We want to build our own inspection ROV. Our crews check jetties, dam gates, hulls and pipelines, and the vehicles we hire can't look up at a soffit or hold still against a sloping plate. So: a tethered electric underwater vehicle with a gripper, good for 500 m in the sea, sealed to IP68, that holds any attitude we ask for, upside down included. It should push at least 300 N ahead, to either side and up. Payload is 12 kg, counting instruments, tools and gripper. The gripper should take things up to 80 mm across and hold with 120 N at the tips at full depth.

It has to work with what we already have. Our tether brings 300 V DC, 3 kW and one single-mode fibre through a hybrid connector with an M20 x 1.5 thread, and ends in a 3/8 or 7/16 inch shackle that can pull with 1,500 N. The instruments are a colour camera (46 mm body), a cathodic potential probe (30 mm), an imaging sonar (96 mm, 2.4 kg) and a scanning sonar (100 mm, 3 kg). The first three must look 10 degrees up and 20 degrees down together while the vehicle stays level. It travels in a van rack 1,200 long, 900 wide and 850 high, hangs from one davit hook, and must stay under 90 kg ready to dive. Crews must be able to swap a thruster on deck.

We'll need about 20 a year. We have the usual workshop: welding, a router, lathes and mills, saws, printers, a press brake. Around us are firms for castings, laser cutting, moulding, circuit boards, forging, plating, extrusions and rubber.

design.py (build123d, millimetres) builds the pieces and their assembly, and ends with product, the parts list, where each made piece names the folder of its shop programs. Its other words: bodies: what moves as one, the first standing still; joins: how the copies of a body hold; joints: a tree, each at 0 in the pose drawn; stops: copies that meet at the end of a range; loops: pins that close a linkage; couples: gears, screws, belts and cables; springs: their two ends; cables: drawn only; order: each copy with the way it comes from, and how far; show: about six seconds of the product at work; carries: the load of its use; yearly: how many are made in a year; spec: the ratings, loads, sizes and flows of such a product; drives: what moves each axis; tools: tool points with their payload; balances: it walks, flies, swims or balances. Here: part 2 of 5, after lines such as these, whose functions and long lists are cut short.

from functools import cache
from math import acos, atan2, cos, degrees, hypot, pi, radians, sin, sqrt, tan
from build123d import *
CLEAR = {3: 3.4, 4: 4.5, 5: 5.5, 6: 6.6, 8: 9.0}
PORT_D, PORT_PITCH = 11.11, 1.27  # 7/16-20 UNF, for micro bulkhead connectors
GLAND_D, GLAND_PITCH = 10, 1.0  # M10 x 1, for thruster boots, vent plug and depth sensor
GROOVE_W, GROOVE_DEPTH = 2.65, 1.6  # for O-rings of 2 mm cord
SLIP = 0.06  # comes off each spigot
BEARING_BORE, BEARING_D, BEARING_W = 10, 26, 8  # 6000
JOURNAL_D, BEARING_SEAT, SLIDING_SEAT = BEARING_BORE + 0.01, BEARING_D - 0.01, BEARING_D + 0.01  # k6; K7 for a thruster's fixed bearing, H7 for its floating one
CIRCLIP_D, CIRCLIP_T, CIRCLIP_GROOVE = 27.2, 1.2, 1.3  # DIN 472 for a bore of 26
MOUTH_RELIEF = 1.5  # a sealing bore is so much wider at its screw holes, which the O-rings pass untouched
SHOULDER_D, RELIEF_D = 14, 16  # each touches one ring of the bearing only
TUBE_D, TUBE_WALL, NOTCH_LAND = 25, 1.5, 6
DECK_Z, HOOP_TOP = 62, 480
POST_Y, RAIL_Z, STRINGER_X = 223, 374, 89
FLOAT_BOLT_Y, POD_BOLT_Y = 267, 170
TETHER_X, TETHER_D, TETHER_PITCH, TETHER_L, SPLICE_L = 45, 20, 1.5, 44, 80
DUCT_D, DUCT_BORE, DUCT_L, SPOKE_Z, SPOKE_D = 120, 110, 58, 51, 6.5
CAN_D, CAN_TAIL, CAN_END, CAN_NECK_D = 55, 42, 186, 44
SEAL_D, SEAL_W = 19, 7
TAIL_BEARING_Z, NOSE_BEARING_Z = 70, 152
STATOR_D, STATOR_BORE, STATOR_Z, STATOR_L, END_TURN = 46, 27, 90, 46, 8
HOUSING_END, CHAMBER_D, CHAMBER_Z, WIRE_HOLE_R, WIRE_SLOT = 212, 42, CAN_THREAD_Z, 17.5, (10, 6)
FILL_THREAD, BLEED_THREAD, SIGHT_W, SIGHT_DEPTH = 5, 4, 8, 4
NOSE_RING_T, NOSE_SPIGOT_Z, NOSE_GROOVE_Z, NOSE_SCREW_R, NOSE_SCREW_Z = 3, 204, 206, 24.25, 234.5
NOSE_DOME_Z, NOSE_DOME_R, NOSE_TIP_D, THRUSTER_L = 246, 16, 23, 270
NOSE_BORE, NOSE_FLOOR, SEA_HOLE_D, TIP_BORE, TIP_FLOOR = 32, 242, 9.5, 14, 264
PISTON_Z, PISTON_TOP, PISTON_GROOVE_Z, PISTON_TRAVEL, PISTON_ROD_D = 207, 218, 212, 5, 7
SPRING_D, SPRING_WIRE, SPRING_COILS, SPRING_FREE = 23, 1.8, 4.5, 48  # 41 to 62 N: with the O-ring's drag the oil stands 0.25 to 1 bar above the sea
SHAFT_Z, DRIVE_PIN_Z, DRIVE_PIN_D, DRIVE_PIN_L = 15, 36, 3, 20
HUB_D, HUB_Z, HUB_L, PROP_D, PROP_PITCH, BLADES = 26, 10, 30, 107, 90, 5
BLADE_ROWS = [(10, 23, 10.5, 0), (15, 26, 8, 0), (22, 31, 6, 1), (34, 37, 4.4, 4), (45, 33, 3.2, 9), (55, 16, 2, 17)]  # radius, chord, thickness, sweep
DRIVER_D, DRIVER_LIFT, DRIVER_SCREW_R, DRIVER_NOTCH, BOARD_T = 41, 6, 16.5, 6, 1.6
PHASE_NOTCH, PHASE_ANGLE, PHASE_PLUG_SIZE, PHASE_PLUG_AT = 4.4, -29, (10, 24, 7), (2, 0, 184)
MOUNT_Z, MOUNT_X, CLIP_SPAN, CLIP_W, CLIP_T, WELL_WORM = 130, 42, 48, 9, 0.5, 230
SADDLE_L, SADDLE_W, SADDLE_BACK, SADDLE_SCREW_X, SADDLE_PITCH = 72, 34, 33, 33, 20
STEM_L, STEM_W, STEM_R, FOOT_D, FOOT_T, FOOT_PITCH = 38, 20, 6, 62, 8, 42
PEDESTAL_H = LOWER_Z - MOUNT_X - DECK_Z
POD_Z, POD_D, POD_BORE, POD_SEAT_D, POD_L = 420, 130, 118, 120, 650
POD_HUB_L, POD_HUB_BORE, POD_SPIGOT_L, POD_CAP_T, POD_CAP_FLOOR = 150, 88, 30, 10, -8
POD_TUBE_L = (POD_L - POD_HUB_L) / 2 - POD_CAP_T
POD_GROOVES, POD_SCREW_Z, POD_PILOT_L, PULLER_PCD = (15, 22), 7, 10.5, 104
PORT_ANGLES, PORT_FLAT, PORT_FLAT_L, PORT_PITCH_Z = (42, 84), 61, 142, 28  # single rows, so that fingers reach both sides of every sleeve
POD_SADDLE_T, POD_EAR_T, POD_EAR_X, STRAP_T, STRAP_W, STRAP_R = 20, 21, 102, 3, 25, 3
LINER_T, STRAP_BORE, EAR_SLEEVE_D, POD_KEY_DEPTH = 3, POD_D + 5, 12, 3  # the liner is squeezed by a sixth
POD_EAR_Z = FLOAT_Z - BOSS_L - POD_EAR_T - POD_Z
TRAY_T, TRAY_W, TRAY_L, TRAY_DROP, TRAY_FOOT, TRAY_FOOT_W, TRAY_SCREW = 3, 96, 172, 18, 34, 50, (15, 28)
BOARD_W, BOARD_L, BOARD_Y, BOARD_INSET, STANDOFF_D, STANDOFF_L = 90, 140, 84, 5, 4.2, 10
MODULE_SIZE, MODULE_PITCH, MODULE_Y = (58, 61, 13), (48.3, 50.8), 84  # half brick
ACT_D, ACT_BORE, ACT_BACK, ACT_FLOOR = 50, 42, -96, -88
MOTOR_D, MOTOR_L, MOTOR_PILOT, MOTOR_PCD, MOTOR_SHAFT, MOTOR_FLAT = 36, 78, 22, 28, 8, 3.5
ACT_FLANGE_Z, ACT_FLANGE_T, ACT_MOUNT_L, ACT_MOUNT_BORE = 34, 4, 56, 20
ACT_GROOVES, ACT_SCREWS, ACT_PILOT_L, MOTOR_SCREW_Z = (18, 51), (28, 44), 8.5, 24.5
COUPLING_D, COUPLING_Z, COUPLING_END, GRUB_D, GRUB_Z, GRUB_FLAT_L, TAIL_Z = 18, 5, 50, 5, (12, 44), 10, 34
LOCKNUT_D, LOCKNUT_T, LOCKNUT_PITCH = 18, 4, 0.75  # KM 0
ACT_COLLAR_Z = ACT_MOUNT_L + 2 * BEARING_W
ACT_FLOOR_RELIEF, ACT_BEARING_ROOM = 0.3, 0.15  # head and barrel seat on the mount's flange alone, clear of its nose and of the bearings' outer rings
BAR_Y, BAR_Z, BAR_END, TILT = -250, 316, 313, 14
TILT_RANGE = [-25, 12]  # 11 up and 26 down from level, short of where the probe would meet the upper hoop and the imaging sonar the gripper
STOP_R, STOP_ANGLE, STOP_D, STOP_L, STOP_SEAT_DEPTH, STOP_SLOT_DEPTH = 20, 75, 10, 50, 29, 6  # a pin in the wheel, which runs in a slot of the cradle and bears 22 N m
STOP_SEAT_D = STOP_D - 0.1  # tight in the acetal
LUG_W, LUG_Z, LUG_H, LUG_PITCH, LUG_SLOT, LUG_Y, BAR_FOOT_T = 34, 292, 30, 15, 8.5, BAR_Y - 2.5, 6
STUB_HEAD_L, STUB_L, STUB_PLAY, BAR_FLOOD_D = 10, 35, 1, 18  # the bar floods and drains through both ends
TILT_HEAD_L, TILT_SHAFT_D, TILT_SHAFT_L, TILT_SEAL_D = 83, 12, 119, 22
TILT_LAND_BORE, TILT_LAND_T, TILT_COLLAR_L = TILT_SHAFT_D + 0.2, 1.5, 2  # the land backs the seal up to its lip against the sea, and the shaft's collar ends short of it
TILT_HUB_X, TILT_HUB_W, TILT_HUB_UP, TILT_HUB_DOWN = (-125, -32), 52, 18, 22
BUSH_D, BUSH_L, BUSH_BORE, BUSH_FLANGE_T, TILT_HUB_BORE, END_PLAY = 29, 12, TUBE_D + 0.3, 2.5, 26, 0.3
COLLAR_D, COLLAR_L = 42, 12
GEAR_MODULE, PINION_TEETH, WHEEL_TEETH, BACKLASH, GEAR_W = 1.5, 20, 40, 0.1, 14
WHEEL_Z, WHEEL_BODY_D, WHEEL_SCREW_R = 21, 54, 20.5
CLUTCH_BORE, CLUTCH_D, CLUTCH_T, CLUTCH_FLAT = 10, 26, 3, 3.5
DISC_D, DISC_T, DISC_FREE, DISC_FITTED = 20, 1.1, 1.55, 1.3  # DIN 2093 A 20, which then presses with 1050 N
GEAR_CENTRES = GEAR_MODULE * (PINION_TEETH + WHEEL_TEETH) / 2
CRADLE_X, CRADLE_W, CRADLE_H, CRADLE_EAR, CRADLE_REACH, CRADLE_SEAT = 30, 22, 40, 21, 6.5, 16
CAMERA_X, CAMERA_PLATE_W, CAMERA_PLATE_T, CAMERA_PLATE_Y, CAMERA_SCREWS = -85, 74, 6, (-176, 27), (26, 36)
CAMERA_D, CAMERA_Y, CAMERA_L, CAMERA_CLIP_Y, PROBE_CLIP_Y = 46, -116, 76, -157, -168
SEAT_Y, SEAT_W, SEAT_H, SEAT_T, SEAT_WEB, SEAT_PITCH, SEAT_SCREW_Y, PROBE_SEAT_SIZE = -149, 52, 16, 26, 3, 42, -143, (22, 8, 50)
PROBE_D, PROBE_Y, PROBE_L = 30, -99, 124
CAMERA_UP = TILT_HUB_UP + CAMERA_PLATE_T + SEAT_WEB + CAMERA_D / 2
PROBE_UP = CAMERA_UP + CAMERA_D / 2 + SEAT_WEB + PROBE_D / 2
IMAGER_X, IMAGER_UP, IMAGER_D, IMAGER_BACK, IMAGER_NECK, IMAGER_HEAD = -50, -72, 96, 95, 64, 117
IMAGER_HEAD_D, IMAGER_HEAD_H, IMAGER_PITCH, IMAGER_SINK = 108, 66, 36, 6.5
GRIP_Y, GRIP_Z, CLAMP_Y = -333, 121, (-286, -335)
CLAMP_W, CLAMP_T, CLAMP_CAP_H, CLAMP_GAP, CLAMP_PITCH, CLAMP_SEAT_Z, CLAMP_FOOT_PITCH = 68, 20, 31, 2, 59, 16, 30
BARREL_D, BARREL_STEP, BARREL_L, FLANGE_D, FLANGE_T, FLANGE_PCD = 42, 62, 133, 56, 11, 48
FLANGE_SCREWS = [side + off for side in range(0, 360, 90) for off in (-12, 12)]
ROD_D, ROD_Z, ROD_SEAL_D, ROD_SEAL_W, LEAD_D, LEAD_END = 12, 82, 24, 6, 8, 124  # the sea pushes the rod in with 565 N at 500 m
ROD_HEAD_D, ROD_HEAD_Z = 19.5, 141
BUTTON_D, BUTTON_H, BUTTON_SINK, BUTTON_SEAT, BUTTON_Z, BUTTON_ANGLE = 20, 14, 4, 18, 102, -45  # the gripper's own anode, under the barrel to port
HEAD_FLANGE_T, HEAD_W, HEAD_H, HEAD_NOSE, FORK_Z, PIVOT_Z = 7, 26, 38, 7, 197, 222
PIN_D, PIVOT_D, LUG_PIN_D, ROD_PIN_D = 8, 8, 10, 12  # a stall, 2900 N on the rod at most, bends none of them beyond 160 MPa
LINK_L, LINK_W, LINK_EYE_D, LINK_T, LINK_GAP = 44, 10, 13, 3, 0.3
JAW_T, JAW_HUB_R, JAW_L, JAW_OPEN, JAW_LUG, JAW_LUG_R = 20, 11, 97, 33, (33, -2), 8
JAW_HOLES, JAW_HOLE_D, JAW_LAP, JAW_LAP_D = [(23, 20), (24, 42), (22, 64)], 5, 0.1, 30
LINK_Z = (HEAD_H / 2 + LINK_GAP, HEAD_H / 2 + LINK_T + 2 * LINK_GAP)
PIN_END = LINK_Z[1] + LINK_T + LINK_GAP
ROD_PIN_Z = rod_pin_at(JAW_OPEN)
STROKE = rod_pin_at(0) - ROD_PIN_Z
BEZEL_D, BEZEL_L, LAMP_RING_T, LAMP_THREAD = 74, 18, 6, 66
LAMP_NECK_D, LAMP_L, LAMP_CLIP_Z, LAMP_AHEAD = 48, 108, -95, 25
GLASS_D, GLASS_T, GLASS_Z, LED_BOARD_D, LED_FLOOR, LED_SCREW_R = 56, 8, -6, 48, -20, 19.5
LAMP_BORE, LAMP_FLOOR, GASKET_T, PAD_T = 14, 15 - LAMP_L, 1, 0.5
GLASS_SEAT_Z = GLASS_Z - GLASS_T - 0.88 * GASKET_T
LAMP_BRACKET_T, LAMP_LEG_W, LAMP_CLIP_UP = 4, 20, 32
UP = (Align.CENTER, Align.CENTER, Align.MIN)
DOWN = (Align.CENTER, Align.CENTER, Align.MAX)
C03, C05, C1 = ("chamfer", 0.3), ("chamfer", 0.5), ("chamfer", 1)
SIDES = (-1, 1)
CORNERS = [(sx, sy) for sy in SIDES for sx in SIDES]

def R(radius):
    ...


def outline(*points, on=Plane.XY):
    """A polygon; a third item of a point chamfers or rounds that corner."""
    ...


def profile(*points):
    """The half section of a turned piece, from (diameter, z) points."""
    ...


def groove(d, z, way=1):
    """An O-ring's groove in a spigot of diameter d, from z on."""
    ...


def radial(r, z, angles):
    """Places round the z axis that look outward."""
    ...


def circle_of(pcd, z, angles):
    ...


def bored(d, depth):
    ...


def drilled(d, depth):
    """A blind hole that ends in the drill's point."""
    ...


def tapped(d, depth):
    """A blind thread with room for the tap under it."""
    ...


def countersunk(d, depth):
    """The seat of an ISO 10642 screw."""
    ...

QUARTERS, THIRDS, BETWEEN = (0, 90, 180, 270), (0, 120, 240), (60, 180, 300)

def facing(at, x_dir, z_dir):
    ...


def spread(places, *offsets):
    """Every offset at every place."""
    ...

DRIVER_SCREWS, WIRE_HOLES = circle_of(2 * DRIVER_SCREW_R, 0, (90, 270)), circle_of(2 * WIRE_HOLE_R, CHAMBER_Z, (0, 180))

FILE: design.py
def make_nose():
    spigot, face = CHAMBER_D - SLIP, HOUSING_END + NOSE_RING_T
    outside = [(spigot, NOSE_SPIGOT_Z, C05), *groove(spigot, NOSE_GROOVE_Z), (spigot, face), (CAN_D, face, C03),
               (CAN_D, NOSE_DOME_Z, R(NOSE_DOME_R - 0.5)), (NOSE_TIP_D, NOSE_DOME_Z), (NOSE_TIP_D, THRUSTER_L, C1)]
    sea_way = [(TIP_BORE, THRUSTER_L), (TIP_BORE, TIP_FLOOR), (SEA_HOLE_D, TIP_FLOOR), (SEA_HOLE_D, NOSE_FLOOR)]
    with BuildPart() as nose:
        revolve(profile(*outside, *sea_way, (NOSE_BORE, NOSE_FLOOR), (NOSE_BORE, NOSE_SPIGOT_Z, C05)), Axis.Z)
        with Locations(*circle_of(2 * NOSE_SCREW_R, NOSE_DOME_Z, BETWEEN)):
            bored(6, NOSE_DOME_Z - NOSE_SCREW_Z)
            bored(CLEAR[3], NOSE_DOME_Z - face)
        with Locations((0, 0, THRUSTER_L)):  # the piston's washer shows the oil's level in this notch
            Box(NOSE_TIP_D + 2, SIGHT_W, SIGHT_DEPTH, align=DOWN, mode=Mode.SUBTRACT)
    return nose.part


PISTON_END = TIP_FLOOR + PISTON_TRAVEL


def make_piston():
    """Passes the sea's pressure on to the oil, and gives 4 ml either way."""
    d, boss, stop = NOSE_BORE - 0.2, TIP_BORE - 2, NOSE_FLOOR - PISTON_TRAVEL
    with BuildPart() as piston:
        revolve(profile((0, PISTON_Z), (d, PISTON_Z, C05), *groove(d, PISTON_GROOVE_Z), (d, PISTON_TOP, C05), (boss, PISTON_TOP), (boss, stop, C03),
                        (PISTON_ROD_D, stop), (PISTON_ROD_D, PISTON_END, C03), (0, PISTON_END)), Axis.Z)
        with Locations((0, 0, PISTON_END)):
            tapped(4, 11)
    return piston.part


def make_piston_spring():
    with BuildPart() as spring:
        Cylinder(SPRING_D / 2, NOSE_FLOOR - PISTON_TOP, align=UP)
        Cylinder(SPRING_D / 2 - SPRING_WIRE, NOSE_FLOOR - PISTON_TOP, align=UP, mode=Mode.SUBTRACT)
    return spring.part


def make_nose_ring():
    with BuildPart() as ring:
        revolve(profile((CHAMBER_D + 0.2, 0), (CAN_D, 0), (CAN_D, NOSE_RING_T), (CHAMBER_D + 0.2, NOSE_RING_T)), Axis.Z)
        with Locations(*circle_of(2 * NOSE_SCREW_R, NOSE_RING_T, BETWEEN)):
            bored(3.2, NOSE_RING_T)
    return ring.part


SHAFT_END = NOSE_BEARING_Z + BEARING_W - 0.2  # just short, so that the washer clamps the fixed bearing's inner ring


def make_thruster_shaft():
    rotor_end, journal, shoulder = STATOR_Z + STATOR_L, TAIL_BEARING_Z - 1, TAIL_BEARING_Z + BEARING_W
    with BuildPart() as shaft:
        revolve(profile(
            (0, SHAFT_Z), (BEARING_BORE, SHAFT_Z, C05), (BEARING_BORE, journal), (JOURNAL_D, journal + 1), (JOURNAL_D, shoulder), (SHOULDER_D, shoulder, C05),
            (SHOULDER_D, rotor_end), (17, rotor_end), (17, rotor_end + 4, C05), (SHOULDER_D, rotor_end + 4), (SHOULDER_D, NOSE_BEARING_Z, C03),
            (JOURNAL_D, NOSE_BEARING_Z), (JOURNAL_D, SHAFT_END, C05), (0, SHAFT_END)), Axis.Z)
        with Locations(*radial(BEARING_BORE / 2, DRIVE_PIN_Z, [0])):
            bored(DRIVE_PIN_D, BEARING_BORE)
        with Locations(Pos(0, 0, SHAFT_Z) * Rot(180, 0, 0), Pos(0, 0, SHAFT_END)):
            tapped(5, 13)
    return shaft.part


def make_duct():
    with BuildPart() as duct:
        revolve(profile((DUCT_D - 3, 0), (DUCT_D, 0, C03), (DUCT_D, DUCT_L, R(1.5)), (DUCT_BORE, DUCT_L, R(3)), (DUCT_BORE, 16)), Axis.Z)
        with Locations(*radial(DUCT_D / 2, SPOKE_Z, QUARTERS)):
            countersunk(4, 8)
    return duct.part


SPOKE_L = round(sqrt(DUCT_BORE**2 - SPOKE_D**2) / 2 - CAN_NECK_D / 2, 1)


def make_spoke_sleeve():
    with BuildPart() as sleeve:
        revolve(profile((CLEAR[4], 0), (SPOKE_D, 0), (SPOKE_D, SPOKE_L), (CLEAR[4], SPOKE_L)), Axis.Z)
    return sleeve.part


def make_right_propeller():
    with BuildPart() as blade:
        for r, chord, thick, swept in BLADE_ROWS:
            rise = Plane.YZ.offset(r) * Pos(swept, HUB_Z + HUB_L / 2) * Rot(0, 0, degrees(atan2(PROP_PITCH, radians(360) * r)))
            with BuildSketch(Plane(rise)):
                with BuildLine():
                    ThreePointArc((-chord / 2, 0.4), (0, thick / 2), (chord / 2, 0.4))
                    Line((chord / 2, 0.4), (chord / 2, -0.4))
                    ThreePointArc((chord / 2, -0.4), (0, -thick / 2), (-chord / 2, -0.4))
                    Line((-chord / 2, -0.4), (-chord / 2, 0.4))
                make_face()
        loft()
        Cylinder(PROP_D / 2, DUCT_L, align=UP, rotation=(0, 0, 180), mode=Mode.INTERSECT)
    with BuildPart() as prop:
        revolve(profile((0, HUB_Z), (HUB_D, HUB_Z, R(5)), (HUB_D, HUB_Z + HUB_L), (0, HUB_Z + HUB_L)), Axis.Z)
        with PolarLocations(0, BLADES):
            add(blade.part)
        with BuildSketch(Plane.XY.offset(DRIVE_PIN_Z - DRIVE_PIN_D / 2 - 0.5)):  # for the drive pin
            Rectangle(DRIVE_PIN_L + 1, DRIVE_PIN_D + 0.4)
        extrude(amount=HUB_L, mode=Mode.SUBTRACT)
        with Locations((0, 0, HUB_Z + HUB_L)):
            bored(BEARING_BORE + 0.3, HUB_Z + HUB_L - SHAFT_Z)
            bored(CLEAR[5], HUB_L)
    return prop.part


def make_left_propeller():
    with BuildPart() as prop:
        add(mirror(make_right_propeller(), Plane.XZ, mode=Mode.PRIVATE))
    return prop.part


def make_driver_board():
    with BuildPart() as board:
        Cylinder(DRIVER_D / 2, BOARD_T, align=UP)
        with Locations(*spread(DRIVER_SCREWS, Pos(0, 0, BOARD_T))):
            bored(3.2, BOARD_T)
        with Locations((-DRIVER_D / 2, 0, BOARD_T)):  # the Hall sensors' leads come up here
            bored(DRIVER_NOTCH, BOARD_T)
        with Locations(*circle_of(DRIVER_D, BOARD_T, [PHASE_ANGLE])):  # and the phases here
            bored(PHASE_NOTCH, BOARD_T)
    return board.part


SADDLE_SCREWS = [Pos(0, 0, end * SADDLE_PITCH / 2) * Rot(0, -90, 0) for end in SIDES]


def make_thruster_saddle():
    lip = sqrt((CAN_D / 2) ** 2 - (SADDLE_W / 2 - 1) ** 2)
    with BuildPart() as saddle:
        with Locations(((lip + SADDLE_BACK) / 2, 0)):
            Box(SADDLE_BACK - lip, SADDLE_W, SADDLE_L)
        with BuildSketch(Plane.YZ.offset(SADDLE_BACK)):
            RectangleRounded(STEM_W, STEM_L, STEM_R)
        extrude(amount=MOUNT_X - SADDLE_BACK)
        Cylinder(CAN_D / 2, SADDLE_L, mode=Mode.SUBTRACT)
        with Locations(*SADDLE_SCREWS):
            bored(11, SADDLE_SCREW_X)
            bored(CLEAR[5], MOUNT_X)
    return saddle.part


def make_pedestal():
    with BuildPart() as pedestal:
        Cylinder(FOOT_D / 2, FOOT_T, align=UP)
        with BuildSketch():
            RectangleRounded(STEM_L, STEM_W, STEM_R)
        extrude(amount=PEDESTAL_H)
        with Locations((0, 0, FOOT_T)), GridLocations(0, FOOT_PITCH, 1, 2):
            bored(CLEAR[6], FOOT_T)
        with Locations((0, 0, PEDESTAL_H)), GridLocations(SADDLE_PITCH, 0, 2, 1):
            tapped(5, 12)
    return pedestal.part


# ---------------------------------------------------------------- electronics pod

POD_SPIGOT_D, POD_MOUTH_D = POD_SEAT_D - 0.1, POD_SEAT_D + MOUTH_RELIEF
POD_PILOT_D = POD_MOUTH_D - 0.2
PORT_ROWS = [side * angle for side in SIDES for angle in PORT_ANGLES]
PORTS = [radial(PORT_FLAT, k * PORT_PITCH_Z, [angle])[0] for angle in PORT_ROWS for k in range(-2, 3)]
PULLER_HOLES = circle_of(PULLER_PCD, POD_CAP_T, (90, 270))
POD_KEY = radial(POD_D / 2, POD_BOLT_Y - POD_HUB_L / 2, [0])[0]
TRAY_FOOT_SCREWS = [Pos(TRAY_DROP + TRAY_SCREW[1], side * TRAY_SCREW[0]) for side in SIDES]

HUB_SCREWS = spread([Rot(0, 0, 0), Rot(180, 0, 0)], *radial(POD_PILOT_D / 2, POD_HUB_L / 2 + POD_SCREW_Z, THIRDS))
HUB_TRAY_SCREWS = spread([Rot(turn, 0, 0) * Pos(0, 0, POD_HUB_L / 2 + POD_SPIGOT_L) for turn in (0, 180)], *TRAY_FOOT_SCREWS)
EARTH_STUD = Pos(-(POD_HUB_BORE + POD_SEAT_D) / 4, 0, POD_HUB_L / 2 + POD_SPIGOT_L)


def pod_spigot(z, way):
    """From the shoulder at z outward: a pilot for the screws, two O-ring grooves and a lead-in."""
    d, step = POD_SPIGOT_D, z + way * POD_PILOT_L
    return [(POD_PILOT_D, z), (POD_PILOT_D, step, C03), (d, step), *[p for at in POD_GROOVES for p in groove(d, z + way * at, way)], (d, z + way * POD_SPIGOT_L, C1)]


def make_pod_hub():
    half, end = POD_HUB_L / 2, POD_HUB_L / 2 + POD_SPIGOT_L
    with BuildPart() as hub:
        revolve(profile((POD_HUB_BORE, -end, C1), *reversed(pod_spigot(-half, -1)), (POD_D, -half, C05), (POD_D, half, C05), *pod_spigot(half, 1), (POD_HUB_BORE, end, C1)), Axis.Z)
        with BuildSketch(*radial(PORT_FLAT, 0, PORT_ROWS)):
            Rectangle(PORT_FLAT_L, POD_D)
        extrude(amount=POD_D / 2 - PORT_FLAT, mode=Mode.SUBTRACT)
        with Locations(*PORTS):
            bored(PORT_D, 20)
        with Locations(*HUB_SCREWS):
            tapped(5, 9)
        with Locations(*HUB_TRAY_SCREWS, EARTH_STUD):
            tapped(4, 9)
    return hub.part


def make_pod_tube():
    seat, step = POD_SPIGOT_L + 2, POD_PILOT_L + 0.5
    mouth = [(POD_BORE, seat + 2), (POD_SEAT_D, seat), (POD_SEAT_D, step + 2), (POD_MOUTH_D, step), (POD_MOUTH_D, 0, C05), (POD_D, 0, C05)]
    with BuildPart() as tube:
        revolve(profile(*mouth, *[(d, POD_TUBE_L - z, *edge) for d, z, *edge in reversed(mouth)]), Axis.Z)
        with Locations(POD_KEY):  # takes the tip of a screw in the strap, so that the pod can neither roll nor slide
            bored(CLEAR[5], POD_KEY_DEPTH)
        for z in (POD_SCREW_Z, POD_TUBE_L - POD_SCREW_Z):
            with Locations(*radial(POD_D / 2, z, THIRDS)):
                countersunk(5, 8)
    return tube.part


def make_pod_cap():
    with BuildPart() as cap:
        revolve(profile((GLAND_D, POD_CAP_T), (GLAND_D, POD_CAP_FLOOR), (92, POD_CAP_FLOOR), (92, -POD_SPIGOT_L, C1), *reversed(pod_spigot(0, -1)),
                        (POD_D, 0, C05), (POD_D, POD_CAP_T, ("chamfer", 6))), Axis.Z)
        with Locations(*radial(POD_PILOT_D / 2, -POD_SCREW_Z, THIRDS)):
            tapped(5, 9)
        with Locations(*PULLER_HOLES):  # for the handle that draws the cap
            tapped(6, 12)
    return cap.part


BOARD_HOLES = [Pos(sx * (BOARD_W / 2 - BOARD_INSET), sy * (BOARD_L / 2 - BOARD_INSET)) for sx, sy in CORNERS]
MODULE_HOLES = [Pos(sx * MODULE_PITCH[0] / 2, sy * MODULE_PITCH[1] / 2) for sx, sy in CORNERS]
TRAY_NECK = 3 * TRAY_T


def tray_plate():
    with BuildSketch() as plate:
        with Locations((0, (TRAY_NECK + TRAY_L) / 2)):
            RectangleRounded(TRAY_W, TRAY_L - TRAY_NECK, 4)
        with Locations((0, TRAY_L - 10)):  # way for the module's leads
            SlotOverall(50, 10, mode=Mode.SUBTRACT)
        with Locations(*spread([Pos(0, BOARD_Y)], *BOARD_HOLES)):
            Circle(STANDOFF_D / 2, mode=Mode.SUBTRACT)
        with Locations(*spread([Pos(0, MODULE_Y)], *MODULE_HOLES)):
            Circle(CLEAR[3] / 2, mode=Mode.SUBTRACT)
    return plate.sketch


def make_tray():
    """Its top is z = 0; the foot stands against the hub at y = 0."""
    t = TRAY_T
    with BuildPart() as tray:
        knee = outline((0, 0, R(2 * t)), (0, -TRAY_FOOT), (t, -TRAY_FOOT), (t, -t, R(t)), (TRAY_NECK, -t), (TRAY_NECK, 0), on=Plane.YZ)
        extrude(knee, TRAY_FOOT_W / 2, both=True)
        extrude(tray_plate(), t, dir=(0, 0, -1))
        with Locations(*[Pos(side * TRAY_SCREW[0], 0, -TRAY_SCREW[1]) * Rot(90, 0, 0) for side in SIDES]):
            bored(CLEAR[4], t)
    return tray.part


def pod_board():
    with BuildPart() as board:
        with BuildSketch():
            RectangleRounded(BOARD_W, BOARD_L, 3)
            with Locations(*BOARD_HOLES):
                Circle(3.2 / 2, mode=Mode.SUBTRACT)
        extrude(amount=BOARD_T)
    return board.part


def make_control_board():
    return pod_board()


def make_power_board():
    return pod_board()


def make_pod_saddle():
    """Round the pod's axis, y up."""
    ear, wall, crown = POD_EAR_Z + POD_EAR_T, STRINGER_X - TUBE_D / 2 - 2, POD_D / 2 + 10
    side = [(POD_EAR_X, POD_EAR_Z), (POD_EAR_X, ear), (wall, ear, R(4.5)), (wall, crown - 20, R(5)), (wall - 20, crown, R(5))]
    with BuildPart() as saddle:
        extrude(outline(*side, *[(-x, *rest) for x, *rest in reversed(side)]), POD_SADDLE_T / 2, both=True)
        Cylinder(POD_D / 2, POD_SADDLE_T, mode=Mode.SUBTRACT)
        with Locations(*[Pos(side * STRINGER_X, ear) * Rot(-90, 0, 0) for side in SIDES]):
            bored(EAR_SLEEVE_D, POD_EAR_T)
    return saddle.part


def make_ear_sleeve():  # takes the bolt's load off the plastic
    d = EAR_SLEEVE_D - 0.1
    with BuildPart() as sleeve:
        revolve(profile((CLEAR[8], 0), (d, 0, C03), (d, POD_EAR_T, C03), (CLEAR[8], POD_EAR_T)), Axis.Z)
    return sleeve.part


STRAP_KEY = Pos(0, -STRAP_BORE / 2 - STRAP_T) * Rot(90, 0, 0)


def make_pod_strap():
    r, t = STRAP_BORE / 2, STRAP_T
    side = [(r, 0), (r + t, 0), (r + t, POD_EAR_Z - t, R(STRAP_R)), (POD_EAR_X, POD_EAR_Z - t), (POD_EAR_X, POD_EAR_Z), (r, POD_EAR_Z, R(STRAP_R + t))]
    with BuildPart() as strap:
        with BuildSketch():
            Circle(r + t)
            Circle(r, mode=Mode.SUBTRACT)
            split(bisect_by=Plane.XZ)
            add(outline(*side))
            mirror(about=Plane.YZ)
        extrude(amount=STRAP_W / 2, both=True)
        with Locations(*[Pos(side * STRINGER_X, POD_EAR_Z) * Rot(-90, 0, 0) for side in SIDES]):
            bored(CLEAR[8], t)
        with Locations(STRAP_KEY):
            bored(5, 2 * t)
    return strap.part


# ---------------------------------------------------------------- sealed actuator


ACT_MOUTH_D = ACT_BORE + MOUTH_RELIEF
ACT_PILOT_D = ACT_MOUTH_D - 0.1


def actuator_mouth(z, way):
    """From the mouth at z inward, past the screw holes and down a ramp to the sealing bore."""
    step = z + way * (ACT_PILOT_L + 0.5)
    return [(ACT_MOUTH_D, z, C03), (ACT_MOUTH_D, step), (ACT_BORE, step + way * 2)]


def make_actuator_can():
    with BuildPart() as can:
        revolve(profile((GLAND_D, ACT_BACK), (ACT_D, ACT_BACK, C1), (ACT_D, ACT_FLANGE_Z, C03), *actuator_mouth(ACT_FLANGE_Z, -1), (ACT_BORE, 0),
                        (ACT_BORE - 2, 0), (ACT_BORE - 2, ACT_FLOOR), (GLAND_D, ACT_FLOOR)), Axis.Z)
        with Locations(*radial(ACT_D / 2, ACT_SCREWS[0], THIRDS)):
            countersunk(4, 6)
    return can.part


def make_motor_mount():
    d, front = ACT_BORE - SLIP, ACT_FLANGE_Z + ACT_FLANGE_T
    with BuildPart() as mount:
        revolve(profile((MOTOR_PILOT, 0, C03), (d - 1, 0, C05), (d - 1, ACT_GROOVES[0] - 4), (d, ACT_GROOVES[0] - 2), *groove(d, ACT_GROOVES[0]),
                        (d, ACT_FLANGE_Z - ACT_PILOT_L), (ACT_PILOT_D, ACT_FLANGE_Z - ACT_PILOT_L, C03), (ACT_PILOT_D, ACT_FLANGE_Z), (ACT_D, ACT_FLANGE_Z, C03), (ACT_D, front, C03),
                        (ACT_PILOT_D, front), (ACT_PILOT_D, front + ACT_PILOT_L, C03), (d, front + ACT_PILOT_L), *groove(d, ACT_GROOVES[1]), (d, ACT_MOUNT_L, C05),
                        (ACT_MOUNT_BORE, ACT_MOUNT_L, C03), (ACT_MOUNT_BORE, 3), (MOTOR_PILOT, 3)), Axis.Z)
        for z in ACT_SCREWS:
            with Locations(*radial(ACT_PILOT_D / 2, z, THIRDS)):
                tapped(4, 7.8)
        with Locations(*circle_of(MOTOR_PCD, ACT_MOUNT_L, BETWEEN)):
            bored(6, ACT_MOUNT_L - MOTOR_SCREW_Z)
            bored(CLEAR[3], ACT_MOUNT_L)
        with Locations(*radial(d / 2, GRUB_Z[0], [0])):  # for the key of the coupling's set screw
            bored(GRUB_D + 1, 13)
    return mount.part


def make_coupling():
    with BuildPart() as coupling:
        revolve(profile((MOTOR_SHAFT, COUPLING_Z), (COUPLING_D, COUPLING_Z, C05), (COUPLING_D, COUPLING_END, C05), (MOTOR_SHAFT, COUPLING_END)), Axis.Z)
        for z in GRUB_Z:
            with Locations(*radial(COUPLING_D / 2, z, [0])):
                bored(GRUB_D, COUPLING_D / 2 - 2)
    return coupling.part

def bearing_housing():
    """The bore that the tilt head and the gripper's barrel share, from the bearings back to the mouth."""
    shoulder, floor = ACT_COLLAR_Z + ACT_BEARING_ROOM, ACT_MOUNT_L + ACT_FLOOR_RELIEF
    return [(RELIEF_D, shoulder), (BEARING_D, shoulder), (BEARING_D, floor, C05), (ACT_BORE, floor), *reversed(actuator_mouth(ACT_FLANGE_Z + ACT_FLANGE_T, 1)),
            (ACT_D, ACT_FLANGE_Z + ACT_FLANGE_T, C03)]


def output_tail(collar_l=3):
    """The end that the tilt shaft and the lead screw share; a locknut draws both bearings against the collar."""
    tail, relief, journal = MOTOR_SHAFT - 0.02, BEARING_BORE - 1.2, ACT_MOUNT_L + 1.5
    return [(0, TAIL_Z), (tail, TAIL_Z, C05), (tail, COUPLING_END), (BEARING_BORE, COUPLING_END, C05), (BEARING_BORE, ACT_MOUNT_L), (relief, ACT_MOUNT_L), (relief, journal),
            (BEARING_BORE, journal), (BEARING_BORE, ACT_COLLAR_Z), (SHOULDER_D, ACT_COLLAR_Z), (SHOULDER_D, ACT_COLLAR_Z + collar_l, C03)]


def flat(at, z, length):
    with Locations((at + 2, 0, z)):
        Box(4, 20, length, mode=Mode.SUBTRACT)


# ---------------------------------------------------------------- camera tilt


def make_tilt_head():
    seal = TILT_HEAD_L - SEAL_W
    land = [(TILT_LAND_BORE, seal), (TILT_LAND_BORE, seal - TILT_LAND_T, C05), (RELIEF_D, seal - TILT_LAND_T)]
    with BuildPart() as head:
        revolve(profile(*bearing_housing(), (ACT_D, ACT_COLLAR_Z), (36, TILT_HEAD_L), (TILT_SEAL_D, TILT_HEAD_L, C05), (TILT_SEAL_D, seal), *land), Axis.Z)
        with Locations(*radial(ACT_D / 2, ACT_SCREWS[1], THIRDS)):
            countersunk(4, 6)
    return head.part


PINION_Z, PINION_W = TILT_HEAD_L + 0.5 + CLUTCH_T, GEAR_W + 1
CLUTCH_Z, CLUTCH_END = PINION_Z - CLUTCH_T, PINION_Z + PINION_W + CLUTCH_T


def make_tilt_shaft():
    d, spindle = TILT_SHAFT_D - 0.02, CLUTCH_BORE - 0.04
    with BuildPart() as shaft:
        revolve(profile(*output_tail(TILT_COLLAR_L), (d, ACT_COLLAR_Z + TILT_COLLAR_L), (d, CLUTCH_Z, C03), (spindle, CLUTCH_Z), (spindle, TILT_SHAFT_L, C1), (0, TILT_SHAFT_L)), Axis.Z)
        flat(MOTOR_FLAT, GRUB_Z[1], GRUB_FLAT_L)
        flat(CLUTCH_FLAT, (CLUTCH_Z + TILT_SHAFT_L) / 2, TILT_SHAFT_L - CLUTCH_Z)
    return shaft.part


CAMERA_PLATE_HOLES = [Pos(CAMERA_X + sx * CAMERA_SCREWS[0] / 2, sy * CAMERA_SCREWS[1] / 2) for sx, sy in CORNERS]
IMAGER_HOLES = [Pos(IMAGER_X, side * IMAGER_PITCH / 2) for side in SIDES]


WHEEL_SCREWS = circle_of(2 * WHEEL_SCREW_R, 0, (0, 180))
HUB_FACE = facing((TILT_HUB_X[1], 0, 0), (0, 1, 0), (1, 0, 0))


def make_tilt_hub():
    x0, x1 = TILT_HUB_X
    high = TILT_HUB_UP + TILT_HUB_DOWN
    with BuildPart() as hub:
        with BuildSketch(Plane.XY.offset(TILT_HUB_UP)):
            with Locations(((x0 + x1) / 2, 0)):
                RectangleRounded(x1 - x0, TILT_HUB_W, 2)
        extrude(amount=-high)
        with Locations(Pos(x0, 0) * Rot(0, -90, 0), HUB_FACE):
            bored(BUSH_D, BUSH_L)
            bored(TILT_HUB_BORE, x1 - x0)
        with Locations(*spread([HUB_FACE], *WHEEL_SCREWS)):
            tapped(5, 11)
        with Locations(*spread(CAMERA_PLATE_HOLES, Pos(0, 0, TILT_HUB_UP))):
            tapped(5, 12)
        with Locations(*spread(IMAGER_HOLES, Pos(0, 0, TILT_HUB_UP))):
            bored(11, IMAGER_SINK)
            bored(CLEAR[6], high)
    return hub.part


def make_tilt_bush():
    d, flange, end = BUSH_D + 0.06, COLLAR_D - 6, 0.5 - BUSH_L
    with BuildPart() as bush:
        revolve(profile((BUSH_BORE, end), (d, end, C05), (d, 0), (flange, 0), (flange, BUSH_FLANGE_T, C03), (BUSH_BORE, BUSH_FLANGE_T, C05)), Axis.Z)
    return bush.part


def make_bar_collar():
    bore = TUBE_D + 0.2
    with BuildPart() as collar:
        revolve(profile((bore, 0, C03), (COLLAR_D, 0, C05), (COLLAR_D, COLLAR_L, C05), (bore, COLLAR_L, C03)), Axis.Z)
        with Locations(*radial(COLLAR_D / 2, COLLAR_L / 2, [0])):
            bored(6, COLLAR_D / 2 - 5)
    return collar.part


def gear_outline(teeth):
    """Involute teeth of 20 degrees, with one on +x."""
    pitch, pressure = GEAR_MODULE * teeth / 2, radians(20)
    base, root, tip = pitch * cos(pressure), pitch - 1.25 * GEAR_MODULE, pitch + GEAR_MODULE

    def on_flank(r, tooth, side):
        roll = acos(min(1, base / r))
        half = (pi * GEAR_MODULE / 2 - BACKLASH) / 2 / pitch + tan(pressure) - pressure - tan(roll) + roll
        angle = 2 * pi * tooth / teeth + side * half
        return r * cos(angle), r * sin(angle)

    with BuildSketch() as gear:
        with BuildLine():
            for k in range(teeth):
                for side in SIDES:
                    ThreePointArc(*[on_flank(r, k, side) for r in (base, pitch, tip)])
                    Line(on_flank(root, k, side), on_flank(base, k, side))
                Line(on_flank(tip, k, -1), on_flank(tip, k, 1))
                Line(on_flank(root, k, 1), on_flank(root, k + 1, -1))
        make_face()
    return gear.sketch


WHEEL_END = CRADLE_X - CRADLE_W / 2 - END_PLAY - TILT_HUB_X[1]
STOP_SEAT = circle_of(2 * STOP_R, WHEEL_Z + GEAR_W, [STOP_ANGLE])[0]


def wheel_blank():
    """z runs to port from the hub's face; the bore is the hub's second bearing on the bar."""
    pilot, tip, top, end = BUSH_D - SLIP, GEAR_MODULE * (WHEEL_TEETH + 2), WHEEL_Z + GEAR_W, 0.5 - BUSH_L
    with BuildPart() as blank:
        revolve(profile((BUSH_BORE, end, C03), (pilot, end, C05), (pilot, 0), (WHEEL_BODY_D, 0, C05), (WHEEL_BODY_D, WHEEL_Z), (tip, WHEEL_Z), (tip, top),
                        (BUSH_D + 1, top), (BUSH_D + 1, WHEEL_END, C03), (BUSH_BORE, WHEEL_END, C03)), Axis.Z)
    return blank.part


def cut_teeth(teeth, z, width):
    with BuildSketch(mode=Mode.PRIVATE) as gaps:
        Circle(GEAR_MODULE * teeth)
        add(gear_outline(teeth), mode=Mode.SUBTRACT)
    extrude(Plane.XY.offset(z) * gaps.sketch, width, dir=(0, 0, 1), mode=Mode.SUBTRACT)


def make_tilt_wheel():
    with BuildPart() as wheel:
        add(wheel_blank())
        cut_teeth(WHEEL_TEETH, WHEEL_Z, GEAR_W)
        with Locations(*spread(WHEEL_SCREWS, Pos(0, 0, WHEEL_Z + GEAR_W))):
            bored(CLEAR[5], WHEEL_Z + GEAR_W)
        with Locations(STOP_SEAT):
            drilled(STOP_SEAT_D, STOP_SEAT_DEPTH + 1)
    return wheel.part


def pinion_blank():
    tip, top = GEAR_MODULE * (PINION_TEETH + 2), PINION_Z + PINION_W
    with BuildPart() as blank:
        revolve(profile((CLUTCH_BORE, PINION_Z), (tip, PINION_Z), (tip, top), (CLUTCH_BORE, top)), Axis.Z)
    return blank.part


def make_tilt_pinion():
    with BuildPart() as pinion:
        add(pinion_blank())
        cut_teeth(PINION_TEETH, PINION_Z, PINION_W)
    return pinion.part


def make_clutch_plate():
    """Keyed on the tilt shaft's flat. The disc spring squeezes the pinion between two, and its nut is set to slip at 4 N m: a blow on the probe puts no more than the drive's peak on teeth and gearhead."""
    with BuildPart() as plate:
        Cylinder(CLUTCH_D / 2, CLUTCH_T, align=UP)
        with BuildSketch():
            Circle(CLUTCH_BORE / 2 + 0.05)
            split(bisect_by=Plane.YZ.offset(CLUTCH_FLAT + 0.05), keep=Keep.BOTTOM)
        extrude(amount=CLUTCH_T, mode=Mode.SUBTRACT)
    return plate.part


CRADLE_HOLES = [Pos(x, 0) * Rot(-90, 0, 0) for x in (-TUBE_D / 2 - CRADLE_REACH, GEAR_CENTRES + ACT_D / 2 + CRADLE_REACH)]


def cradle_half():
    """Half of the clamp that holds the actuator beside the bar; the bar's axis is the origin, and x runs aft."""
    bow, stern, split_at = CRADLE_HOLES[0].position.X - CRADLE_REACH, CRADLE_HOLES[1].position.X + CRADLE_REACH, CLAMP_GAP / 2
    side = outline((bow, split_at), (stern, split_at), (stern, CRADLE_EAR), (GEAR_CENTRES + 15, CRADLE_H), (GEAR_CENTRES - 15, CRADLE_H), (bow, CRADLE_EAR))
    extrude(side, CRADLE_W / 2, both=True)
    for x, d in ((0, TUBE_D), (GEAR_CENTRES, ACT_D)):
        with Locations((x, 0)):
            Cylinder(d / 2, CRADLE_W, mode=Mode.SUBTRACT)


def stop_slot():
    """Its ends stop the wheel's pin; the drive runs up to the first of them to find its zero."""
    wide = STOP_D + 1
    spare = degrees((wide - STOP_D) / 2 / STOP_R)
    with BuildSketch(Plane.XY.offset(-CRADLE_W / 2)) as slot:
        with BuildLine(mode=Mode.PRIVATE):
            path = CenterArc((0, 0), STOP_R, STOP_ANGLE + TILT + TILT_RANGE[0] + spare, TILT_RANGE[1] - TILT_RANGE[0] - 2 * spare)
        SlotArc(path, wide)
    return slot.sketch


def make_tilt_cradle():
    with BuildPart() as cradle:
        cradle_half()
        extrude(stop_slot(), STOP_SLOT_DEPTH, dir=(0, 0, 1), mode=Mode.SUBTRACT)
        with Locations(*spread(CRADLE_HOLES, Pos(0, 0, CLAMP_GAP / 2) * Rot(180, 0, 0))):
            tapped(5, 12)
    return cradle.part


def make_cradle_cap():
    with BuildPart() as cap:
        cradle_half()
        with Locations(*spread(CRADLE_HOLES, Pos(0, 0, CRADLE_H))):
            bored(9.5, CRADLE_H - CRADLE_SEAT)
            bored(CLEAR[5], CRADLE_H)
    return cap.part


BAR_L, BAR_BORE = 2 * BAR_END - STUB_HEAD_L - STUB_PLAY, TUBE_D - 2 * TUBE_WALL


def make_camera_bar():
    with BuildPart() as bar:
        Cylinder(TUBE_D / 2, BAR_L, align=UP)
        Cylinder(BAR_BORE / 2, BAR_L, align=UP, mode=Mode.SUBTRACT)
    return bar.part


def make_bar_stub():
    """Slides into the bar's starboard end, and so takes up the frame's welding tolerance."""
    spigot = BAR_BORE - 0.3
    with BuildPart() as stub:
        revolve(profile((BAR_FLOOD_D, 0), (TUBE_D, 0, C05), (TUBE_D, STUB_HEAD_L, C03), (spigot, STUB_HEAD_L), (spigot, STUB_L, C1), (BAR_FLOOD_D, STUB_L)), Axis.Z)
    return stub.part


BAR_FOOT_HOLES = [Pos(LUG_Y - BAR_Y + side * LUG_PITCH / 2, LUG_Z - BAR_Z, BAR_FOOT_T) for side in SIDES]


def make_bar_foot():
    """Hangs from the bar, whose axis is its origin."""
    half, foot, middle = LUG_W / 2 - 2, LUG_Z - BAR_Z - 10, LUG_Y - BAR_Y
    with BuildPart() as plate:
        extrude(outline((middle + half, -7), (middle - half, -7), (middle - half, foot, R(3)), (middle + half, foot, R(3))), BAR_FOOT_T)
        Cylinder(TUBE_D / 2, 2 * BAR_FOOT_T, mode=Mode.SUBTRACT)
        with Locations(*BAR_FOOT_HOLES):
            bored(5, BAR_FOOT_T)
    return plate.part


def make_camera_plate():
    y0, y1 = CAMERA_PLATE_Y
    with BuildPart() as plate:
        with BuildSketch():
            with Locations((CAMERA_X, (y0 + y1) / 2)):
                RectangleRounded(CAMERA_PLATE_W, y1 - y0, 3)
            with Locations(*CAMERA_PLATE_HOLES):
                Circle(CLEAR[5] / 2, mode=Mode.SUBTRACT)
            with Locations((CAMERA_X, SEAT_SCREW_Y)), GridLocations(SEAT_PITCH, 0, 2, 1):
                Circle(CLEAR[4] / 2, mode=Mode.SUBTRACT)
            with Locations((CAMERA_X, -75)), GridLocations(44, 0, 2, 1):  # for cable ties
                Circle(3, mode=Mode.SUBTRACT)
        extrude(amount=CAMERA_PLATE_T)
    return plate.part


SEAT_FOOT = -CAMERA_D / 2 - SEAT_WEB
SEAT_SCREWS = [Pos(side * SEAT_PITCH / 2, SEAT_FOOT, SEAT_Y - SEAT_SCREW_Y) * Rot(90, 0, 0) for side in SIDES]


def make_camera_seat():
    """Round the camera's axis, y up."""
    half, top = SEAT_W / 2, SEAT_FOOT + SEAT_H
    with BuildPart() as seat:
        extrude(outline((-half, SEAT_FOOT), (half, SEAT_FOOT), (half, top, R(2)), (-half, top, R(2))), SEAT_T / 2, both=True)
        Cylinder(CAMERA_D / 2, SEAT_T, mode=Mode.SUBTRACT)
        with Locations(*SEAT_SCREWS):
            tapped(4, 11.5)
    return seat.part


def make_probe_seat():
    """Round the camera's axis, y up."""
    with BuildPart() as seat:
        with Locations((0, CAMERA_D / 2 + 2)):
            Box(*PROBE_SEAT_SIZE)
        Cylinder(CAMERA_D / 2, PROBE_SEAT_SIZE[2], mode=Mode.SUBTRACT)
        with Locations((0, PROBE_UP - CAMERA_UP)):
            Cylinder(PROBE_D / 2, PROBE_SEAT_SIZE[2], mode=Mode.SUBTRACT)
        with Locations((0, 0, SEAT_Y - CAMERA_CLIP_Y)):  # the camera's clip passes here and keeps the seat in place
            Cylinder(CAMERA_D / 2 + 1, CLIP_W + 0.4, mode=Mode.SUBTRACT)
    return seat.part


# ---------------------------------------------------------------- gripper


BUTTON = radial(BUTTON_SEAT, BUTTON_Z, [BUTTON_ANGLE])[0]


def make_barrel():
    flange, seal = BARREL_L - FLANGE_T, BARREL_L - ROD_SEAL_W
    with BuildPart() as barrel:
        revolve(profile(*bearing_housing(), (ACT_D, BARREL_STEP), (BARREL_D, BARREL_STEP), (BARREL_D, flange), (FLANGE_D, flange), (FLANGE_D, BARREL_L, C05),
                        (ROD_SEAL_D, BARREL_L, C05), (ROD_SEAL_D, seal), (ROD_D, seal), (ROD_D, ACT_COLLAR_Z + 5), (RELIEF_D, ACT_COLLAR_Z + 5)), Axis.Z)
        with Locations(*radial(ACT_D / 2, ACT_SCREWS[1], THIRDS)):
            countersunk(4, 6)
        with Locations(*circle_of(FLANGE_PCD, BARREL_L, FLANGE_SCREWS)):
            bored(3, FLANGE_T)
        with Locations(BUTTON):  # the anode's seat is left bare, like all fits and threads of the gripper, so that the zinc reaches can, head and jaws
            Cylinder(BUTTON_D / 2 + 0.5, BUTTON_H, align=UP, mode=Mode.SUBTRACT)
            tapped(4, 7.2)
    return barrel.part


def make_lead_screw():
    collar = ACT_COLLAR_Z + 3
    with BuildPart() as screw:
        revolve(profile(*output_tail(), (LEAD_D - 1.8, collar), (LEAD_D - 1.8, collar + 4), (LEAD_D, collar + 4), (LEAD_D, LEAD_END, C05), (0, LEAD_END)), Axis.Z)
        flat(MOTOR_FLAT, GRUB_Z[1], GRUB_FLAT_L)
    return screw.part


ROD_END, ROD_THREAD_L = round(ROD_PIN_Z + 10), LEAD_END - ROD_Z + 3


def make_push_rod():
    d = ROD_D - SLIP
    with BuildPart() as rod:
        revolve(profile((0, ROD_Z), (d, ROD_Z, C05), (d, ROD_HEAD_Z), (ROD_HEAD_D, ROD_HEAD_Z, C1), (ROD_HEAD_D, ROD_END, C1), (0, ROD_END)), Axis.Z)
        with Locations(Pos(0, 0, ROD_Z) * Rot(180, 0, 0)):
            tapped(LEAD_D, ROD_THREAD_L)
        with Locations(*radial(ROD_HEAD_D / 2, ROD_PIN_Z, [90])):
            bored(ROD_PIN_D, ROD_HEAD_D)
    return rod.part


HEAD_BODY_Z, HEAD_BORE_END, HEAD_END = BARREL_L + HEAD_FLANGE_T, FORK_Z + 5, PIVOT_Z + 11


def head_openings():
    """The fork for the jaws, and the window that lets silt out."""
    with BuildSketch() as fork, Locations((0, FORK_Z + 25)):
        RectangleRounded(JAW_T + 0.4, 50, 4.5)
    with BuildSketch() as window, Locations((0, ROD_PIN_Z + 3)):
        RectangleRounded(13, 42, 4.5)
    return fork.sketch, window.sketch


def make_jaw_head():
    half = HEAD_W / 2
    with BuildPart() as head:
        with Locations((0, 0, BARREL_L)):
            Cylinder(FLANGE_D / 2, HEAD_FLANGE_T, align=UP)
        nose = ("chamfer", HEAD_NOSE)
        extrude(outline((-half, HEAD_BODY_Z), (half, HEAD_BODY_Z), (half, HEAD_END, nose), (-half, HEAD_END, nose), on=Plane.XZ), HEAD_H / 2, both=True)
        with Locations((0, 0, HEAD_BORE_END)):
            bored(ROD_HEAD_D + 0.5, HEAD_BORE_END - BARREL_L)
        for opening in head_openings():
            extrude(Plane.YZ * opening, half, both=True, mode=Mode.SUBTRACT)
        with BuildSketch(Plane.XZ):
            with Locations((0, ROD_PIN_Z + STROKE / 2)):
                SlotCenterToCenter(STROKE - 0.2, ROD_PIN_D + 0.2, rotation=90)
            with Locations((0, PIVOT_Z)):
                Circle(PIVOT_D / 2)
        extrude(amount=HEAD_H / 2, both=True, mode=Mode.SUBTRACT)
        with Locations(*circle_of(FLANGE_PCD, HEAD_BODY_Z, FLANGE_SCREWS)):
            bored(CLEAR[3], HEAD_FLANGE_T)
    return head.part


def make_jaw():
    """Shut, with the pivot at the origin and the tip toward +y; the two hubs lap."""
    x, y = JAW_LUG
    with BuildPart() as jaw:
        with BuildSketch():
            with BuildLine():
                ThreePointArc((2, 14), (16, 54), (0, JAW_L - 1))
                Line((0, JAW_L - 1), (2, JAW_L + 1))
                ThreePointArc((2, JAW_L + 1), (26, 72), (33, 40))
                Polyline((33, 40), (32, 24), (x + JAW_LUG_R, y))
                RadiusArc((x + JAW_LUG_R, y), (x, y - JAW_LUG_R), JAW_LUG_R)
                Line((x, y - JAW_LUG_R), (0, -JAW_HUB_R))
                hub = CenterArc((0, 0), JAW_HUB_R, -90, -150)
                Line(hub @ 1, (2, 14))
            make_face()
        extrude(amount=JAW_T / 2, both=True)
        with Locations((0, 0, JAW_LAP)):
            bored(JAW_LAP_D, JAW_T)
        Cylinder(PIVOT_D / 2, JAW_T, mode=Mode.SUBTRACT)
        with Locations(JAW_LUG):
            Cylinder(LUG_PIN_D / 2, JAW_T, mode=Mode.SUBTRACT)
        with Locations(*JAW_HOLES):
            Cylinder(JAW_HOLE_D / 2, JAW_T, mode=Mode.SUBTRACT)
    return jaw.part


def make_jaw_link():
    with BuildPart() as link:
        with BuildSketch():
            with Locations((LINK_L / 2, 0)):
                Rectangle(LINK_L, LINK_W)
            with Locations((0, 0), (LINK_L, 0)):
                Circle(LINK_EYE_D / 2)
                Circle(PIN_D / 2, mode=Mode.SUBTRACT)
        extrude(amount=LINK_T)
    return link.part


RUN_PLAY = 0.05
RUN_D = PIN_D - RUN_PLAY


def tapped_pin(*outside):
    """A pin with a retaining screw in each end."""
    z0, z1 = outside[0][1], outside[-1][1]
    with BuildPart() as pin:
        revolve(profile((0, z0), *outside, (0, z1)), Axis.Z)
        with Locations(Pos(0, 0, z1), Pos(0, 0, z0) * Rot(180, 0, 0)):
            tapped(4, 9)
    return pin.part


def make_rod_pin():
    d, half = ROD_PIN_D - RUN_PLAY, HEAD_H / 2
    return tapped_pin((RUN_D, -PIN_END, C03), (RUN_D, -half), (d, -half, C05), (d, half, C05), (RUN_D, half), (RUN_D, PIN_END, C03))


def make_pivot_pin():
    return tapped_pin((PIVOT_D - RUN_PLAY, -HEAD_H / 2, C03), (PIVOT_D - RUN_PLAY, HEAD_H / 2, C03))


LUG_PIN_TOP = LINK_Z[0] + LINK_T + LINK_GAP


def make_lug_pin():
    d, low, high = LUG_PIN_D + 0.03, LINK_GAP - LINK_Z[1], LINK_Z[0] - LINK_GAP
    return tapped_pin((RUN_D, -PIN_END, C03), (RUN_D, low), (d, low, C05), (d, high, C05), (RUN_D, high), (RUN_D, LUG_PIN_TOP, C03))


CLAMP_HOLES = [Pos(side * CLAMP_PITCH / 2, 0) for side in SIDES]


def make_gripper_clamp():
    """Round the gripper's axis, y up."""
    half, foot, top = CLAMP_W / 2, DECK_Z - GRIP_Z, -CLAMP_GAP / 2
    with BuildPart() as clamp:
        extrude(outline((-half, foot), (half, foot), (half, top), (-half, top)), CLAMP_T / 2, both=True)
        Cylinder(ACT_D / 2, CLAMP_T, mode=Mode.SUBTRACT)
        with Locations(*spread(CLAMP_HOLES, Pos(0, top) * Rot(-90, 0, 0))):
            tapped(4, 10)
        with Locations(*[Pos(side * CLAMP_FOOT_PITCH / 2, 0) * Rot(-90, 0, 0) for side in SIDES]):
            bored(11, -foot - CLAMP_SEAT_Z)
            bored(CLEAR[6], -foot)
    return clamp.part


CLAMP_EAR, CLAMP_EAR_W = 11, 8.5


def make_clamp_cap():
    half, ear = CLAMP_W / 2, CLAMP_GAP / 2 + CLAMP_EAR
    side = [(half, CLAMP_GAP / 2), (half, ear), (half - CLAMP_EAR_W, ear), (half - CLAMP_EAR_W, CLAMP_CAP_H - 10), (12, CLAMP_CAP_H)]
    with BuildPart() as cap:
        extrude(outline(*side, *[(-x, y) for x, y in reversed(side)]), CLAMP_T / 2, both=True)
        Cylinder(ACT_D / 2, CLAMP_T, mode=Mode.SUBTRACT)
        with Locations(*spread(CLAMP_HOLES, Pos(0, ear) * Rot(-90, 0, 0))):
            bored(CLEAR[4], CLAMP_EAR)
    return cap.part


# ---------------------------------------------------------------- lamp

LED_SCREWS = circle_of(2 * LED_SCREW_R, 0, (0, 180))
GLASS_SEAT_D, GLASS_GROOVE = GLASS_D + 2 * GROOVE_DEPTH, 2.7


def make_lamp_body():
    shoulder, seat = -BEZEL_L - LAMP_RING_T, GLASS_SEAT_Z
    outside = [(LAMP_NECK_D, -LAMP_L, ("chamfer", 3)), (LAMP_NECK_D, -74), (67, -62, R(4)), (67, -44), (BEZEL_D - 2, -41), (BEZEL_D - 2, shoulder),
               (LAMP_THREAD - 2, shoulder), (LAMP_THREAD - 2, shoulder + 3), (LAMP_THREAD, shoulder + 3), (LAMP_THREAD, GLASS_Z - 0.5, C05)]
    inside = [(GLASS_SEAT_D, GLASS_Z - 0.5, C03), (GLASS_SEAT_D, GLASS_Z - 0.5 - GLASS_GROOVE), (GLASS_D + 0.4, GLASS_Z - 0.5 - GLASS_GROOVE), (GLASS_D + 0.4, seat),
              (LED_BOARD_D + 1, seat), (LED_BOARD_D + 1, LED_FLOOR), (LAMP_BORE, LED_FLOOR), (LAMP_BORE, LAMP_FLOOR), (PORT_D, LAMP_FLOOR), (PORT_D, -LAMP_L)]
    with BuildPart() as body:
        revolve(profile(*outside, *inside), Axis.Z)
        with Locations(*spread(LED_SCREWS, Pos(0, 0, LED_FLOOR))):
            tapped(3, 8)
    return body.part


def make_bezel():
    relief = LAMP_THREAD + 0.5
    with BuildPart() as bezel:
        revolve(profile((LAMP_THREAD, -BEZEL_L), (BEZEL_D, -BEZEL_L, C05), (BEZEL_D, 0, R(2.5)), (62, 0), (LED_BOARD_D, GLASS_Z + 1), (LED_BOARD_D, GLASS_Z),
                        (relief, GLASS_Z), (relief, GLASS_Z - 3), (LAMP_THREAD, GLASS_Z - 3)), Axis.Z)
    return bezel.part


def make_lamp_ring():
    with BuildPart() as ring:
        revolve(profile((LAMP_THREAD + 0.2, 0), (BEZEL_D, 0, C03), (BEZEL_D, LAMP_RING_T, C03), (LAMP_THREAD + 0.2, LAMP_RING_T)), Axis.Z)
    return ring.part


def make_led_board():
    with BuildPart() as board:
        Cylinder(LED_BOARD_D / 2, BOARD_T, align=UP)
        with Locations(*spread(LED_SCREWS, Pos(0, 0, BOARD_T))):
            bored(3.2, BOARD_T)
    return board.part


def make_lamp_bracket():
    """The post's axis is y; the lamp's lies along x."""
    half, reach, top = LAMP_LEG_W / 2, LAMP_AHEAD + 10, LAMP_CLIP_UP + 9
    with BuildPart() as bracket:
        extrude(outline((-half, -half, R(3)), (reach, -half, R(3)), (reach, half, R(3)), (half, half, R(3)), (half, top, R(3)), (-half, top, R(3))), LAMP_BRACKET_T / 2, both=True)
    return bracket.part


# ---------------------------------------------------------------- bought parts

CAP_HEAD, BUTTON_HEAD = {3: 5.5, 4: 7, 5: 8.5, 6: 10, 8: 13}, {3: (5.7, 1.65), 4: (7.6, 2.2), 5: (9.5, 2.75), 6: (10.5, 3.3)}
KEY = {3: 2, 4: 2.5, 5: 3, 6: 4, 8: 5}
EDGE = 0.05  # a clip's inside radius where it passes a corner


def turned(*points):
    with BuildPart() as part:
        revolve(profile(*points), Axis.Z)
    return part.part


def ring(bore, d, width, *edge):
    return turned((bore, 0, *edge), (d, 0, *edge), (d, width, *edge), (bore, width, *edge))


def socket_screw(d, length, head, top):
    with BuildPart() as screw:
        revolve(profile((0, -length), (d, -length), *head, (0, top)), Axis.Z)
        with BuildSketch(Plane.XY.offset(top)):
            RegularPolygon(KEY[d] / 2, 6, major_radius=False)
        extrude(amount=-d / 2, mode=Mode.SUBTRACT)
    return screw.part


@cache
def cap_screw(d, length):
    return socket_screw(d, length, [(d, 0), (CAP_HEAD[d], 0), (CAP_HEAD[d], d, C03)], d)


@cache
def button_screw(d, length):
    across, high = BUTTON_HEAD[d]
    return socket_screw(d, length, [(d, 0), (across, 0), (across, 0.15 * high), (0.75 * across, 0.7 * high), (0.5 * across, high)], high)


@cache
def sunk_screw(d, length):
    return socket_screw(d, length, [(d, -0.62 * d), (2.24 * d, 0)], 0)


@cache
def set_screw(d, length):
    return turned((0, -length), (d, -length, C05), (d, 0), (0, 0))


def dowel(d, length):
    return turned((0, 0), (d, 0, C03), (d, length, C03), (0, length))


def ball_track(play):
    return [(14.5 + 4 * play, 3 + play), (14.5 + 4 * play, BEARING_W - 3 - play)]


def make_bearing_inner():
    (_, z0), (_, z1) = track = ball_track(0)
    return turned((BEARING_BORE, 0, C03), (15.1, 0, C03), (15.1, z0), *track, (15.1, z1), (15.1, BEARING_W, C03), (BEARING_BORE, BEARING_W, C03))


def make_bearing_outer():
    (_, z0), (_, z1) = track = ball_track(0.05)
    return turned((BEARING_D, 0, C03), (15.8, 0, C03), (15.8, z0), *track, (15.8, z1), (15.8, BEARING_W, C03), (BEARING_D, BEARING_W, C03))


def make_circlip():
    with BuildPart() as clip:
        with BuildSketch():
            Circle(CIRCLIP_D / 2)
            Circle(CIRCLIP_D / 2 - 2.8, mode=Mode.SUBTRACT)
            with Locations((CIRCLIP_D / 2, 0)):
                Rectangle(10, 5, mode=Mode.SUBTRACT)
            with Locations((10, 0)), GridLocations(0, 9.4, 1, 2):
                Circle(2.2)
                Circle(1, mode=Mode.SUBTRACT)
        extrude(amount=CIRCLIP_T)
    return clip.part


def make_locknut():
    with BuildPart() as nut:
        revolve(profile((BEARING_BORE, 0), (LOCKNUT_D, 0, C03), (LOCKNUT_D, LOCKNUT_T - 1.2), (13.5, LOCKNUT_T), (BEARING_BORE, LOCKNUT_T)), Axis.Z)
        with PolarLocations(LOCKNUT_D / 2, 4):
            Box(4, 3, LOCKNUT_T, align=UP, mode=Mode.SUBTRACT)
    return nut.part


NYLOC = {6: (10, 5.2, 7), 10: (16, 8.4, 11.4)}  # across flats, the hexagon's height and the whole


def nyloc_nut(d):
    across, high, top = NYLOC[d]
    with BuildPart() as nut:
        with BuildSketch():
            RegularPolygon(across / 2, 6, major_radius=False)
            Circle(d / 2, mode=Mode.SUBTRACT)
        extrude(amount=high)
        revolve(profile((d, high), (0.94 * across, high), (0.8 * across, top), (d, top)), Axis.Z)
    return nut.part


def stud(d, length):
    return turned((0, -length), (d, -length, C05), (d, 0), (0, 0))


def make_disc_spring():
    bore, cone = CLUTCH_BORE + 0.2, DISC_FITTED - DISC_T
    return turned((bore, cone), (DISC_D - 1, 0), (DISC_D, 0), (DISC_D, DISC_T), (bore + 1, DISC_FITTED), (bore, DISC_FITTED))


def make_tether_nut():
    with BuildPart() as nut:
        with BuildSketch():
            RegularPolygon(15, 6, major_radius=False)
            Circle(TETHER_D / 2, mode=Mode.SUBTRACT)
        extrude(amount=10)
    return nut.part


@cache
def o_ring(bore):
    with BuildPart() as cord:
        Torus(bore / 2 + 1, 1)
    return cord.part


def hexagon_fitting(thread, thread_l, across, hex_h, *body, bore=0):
    """A thread below z = 0, a hexagon, and a turned body above it."""
    with BuildPart() as fitting:
        revolve(profile((bore, -thread_l), (thread, -thread_l), (thread, hex_h), *body, (bore, body[-1][1])), Axis.Z)
        with BuildSketch():
            RegularPolygon(across / 2, 6, major_radius=False)
            if bore:
                Circle(bore / 2, mode=Mode.SUBTRACT)
        extrude(amount=hex_h)
    return fitting.part
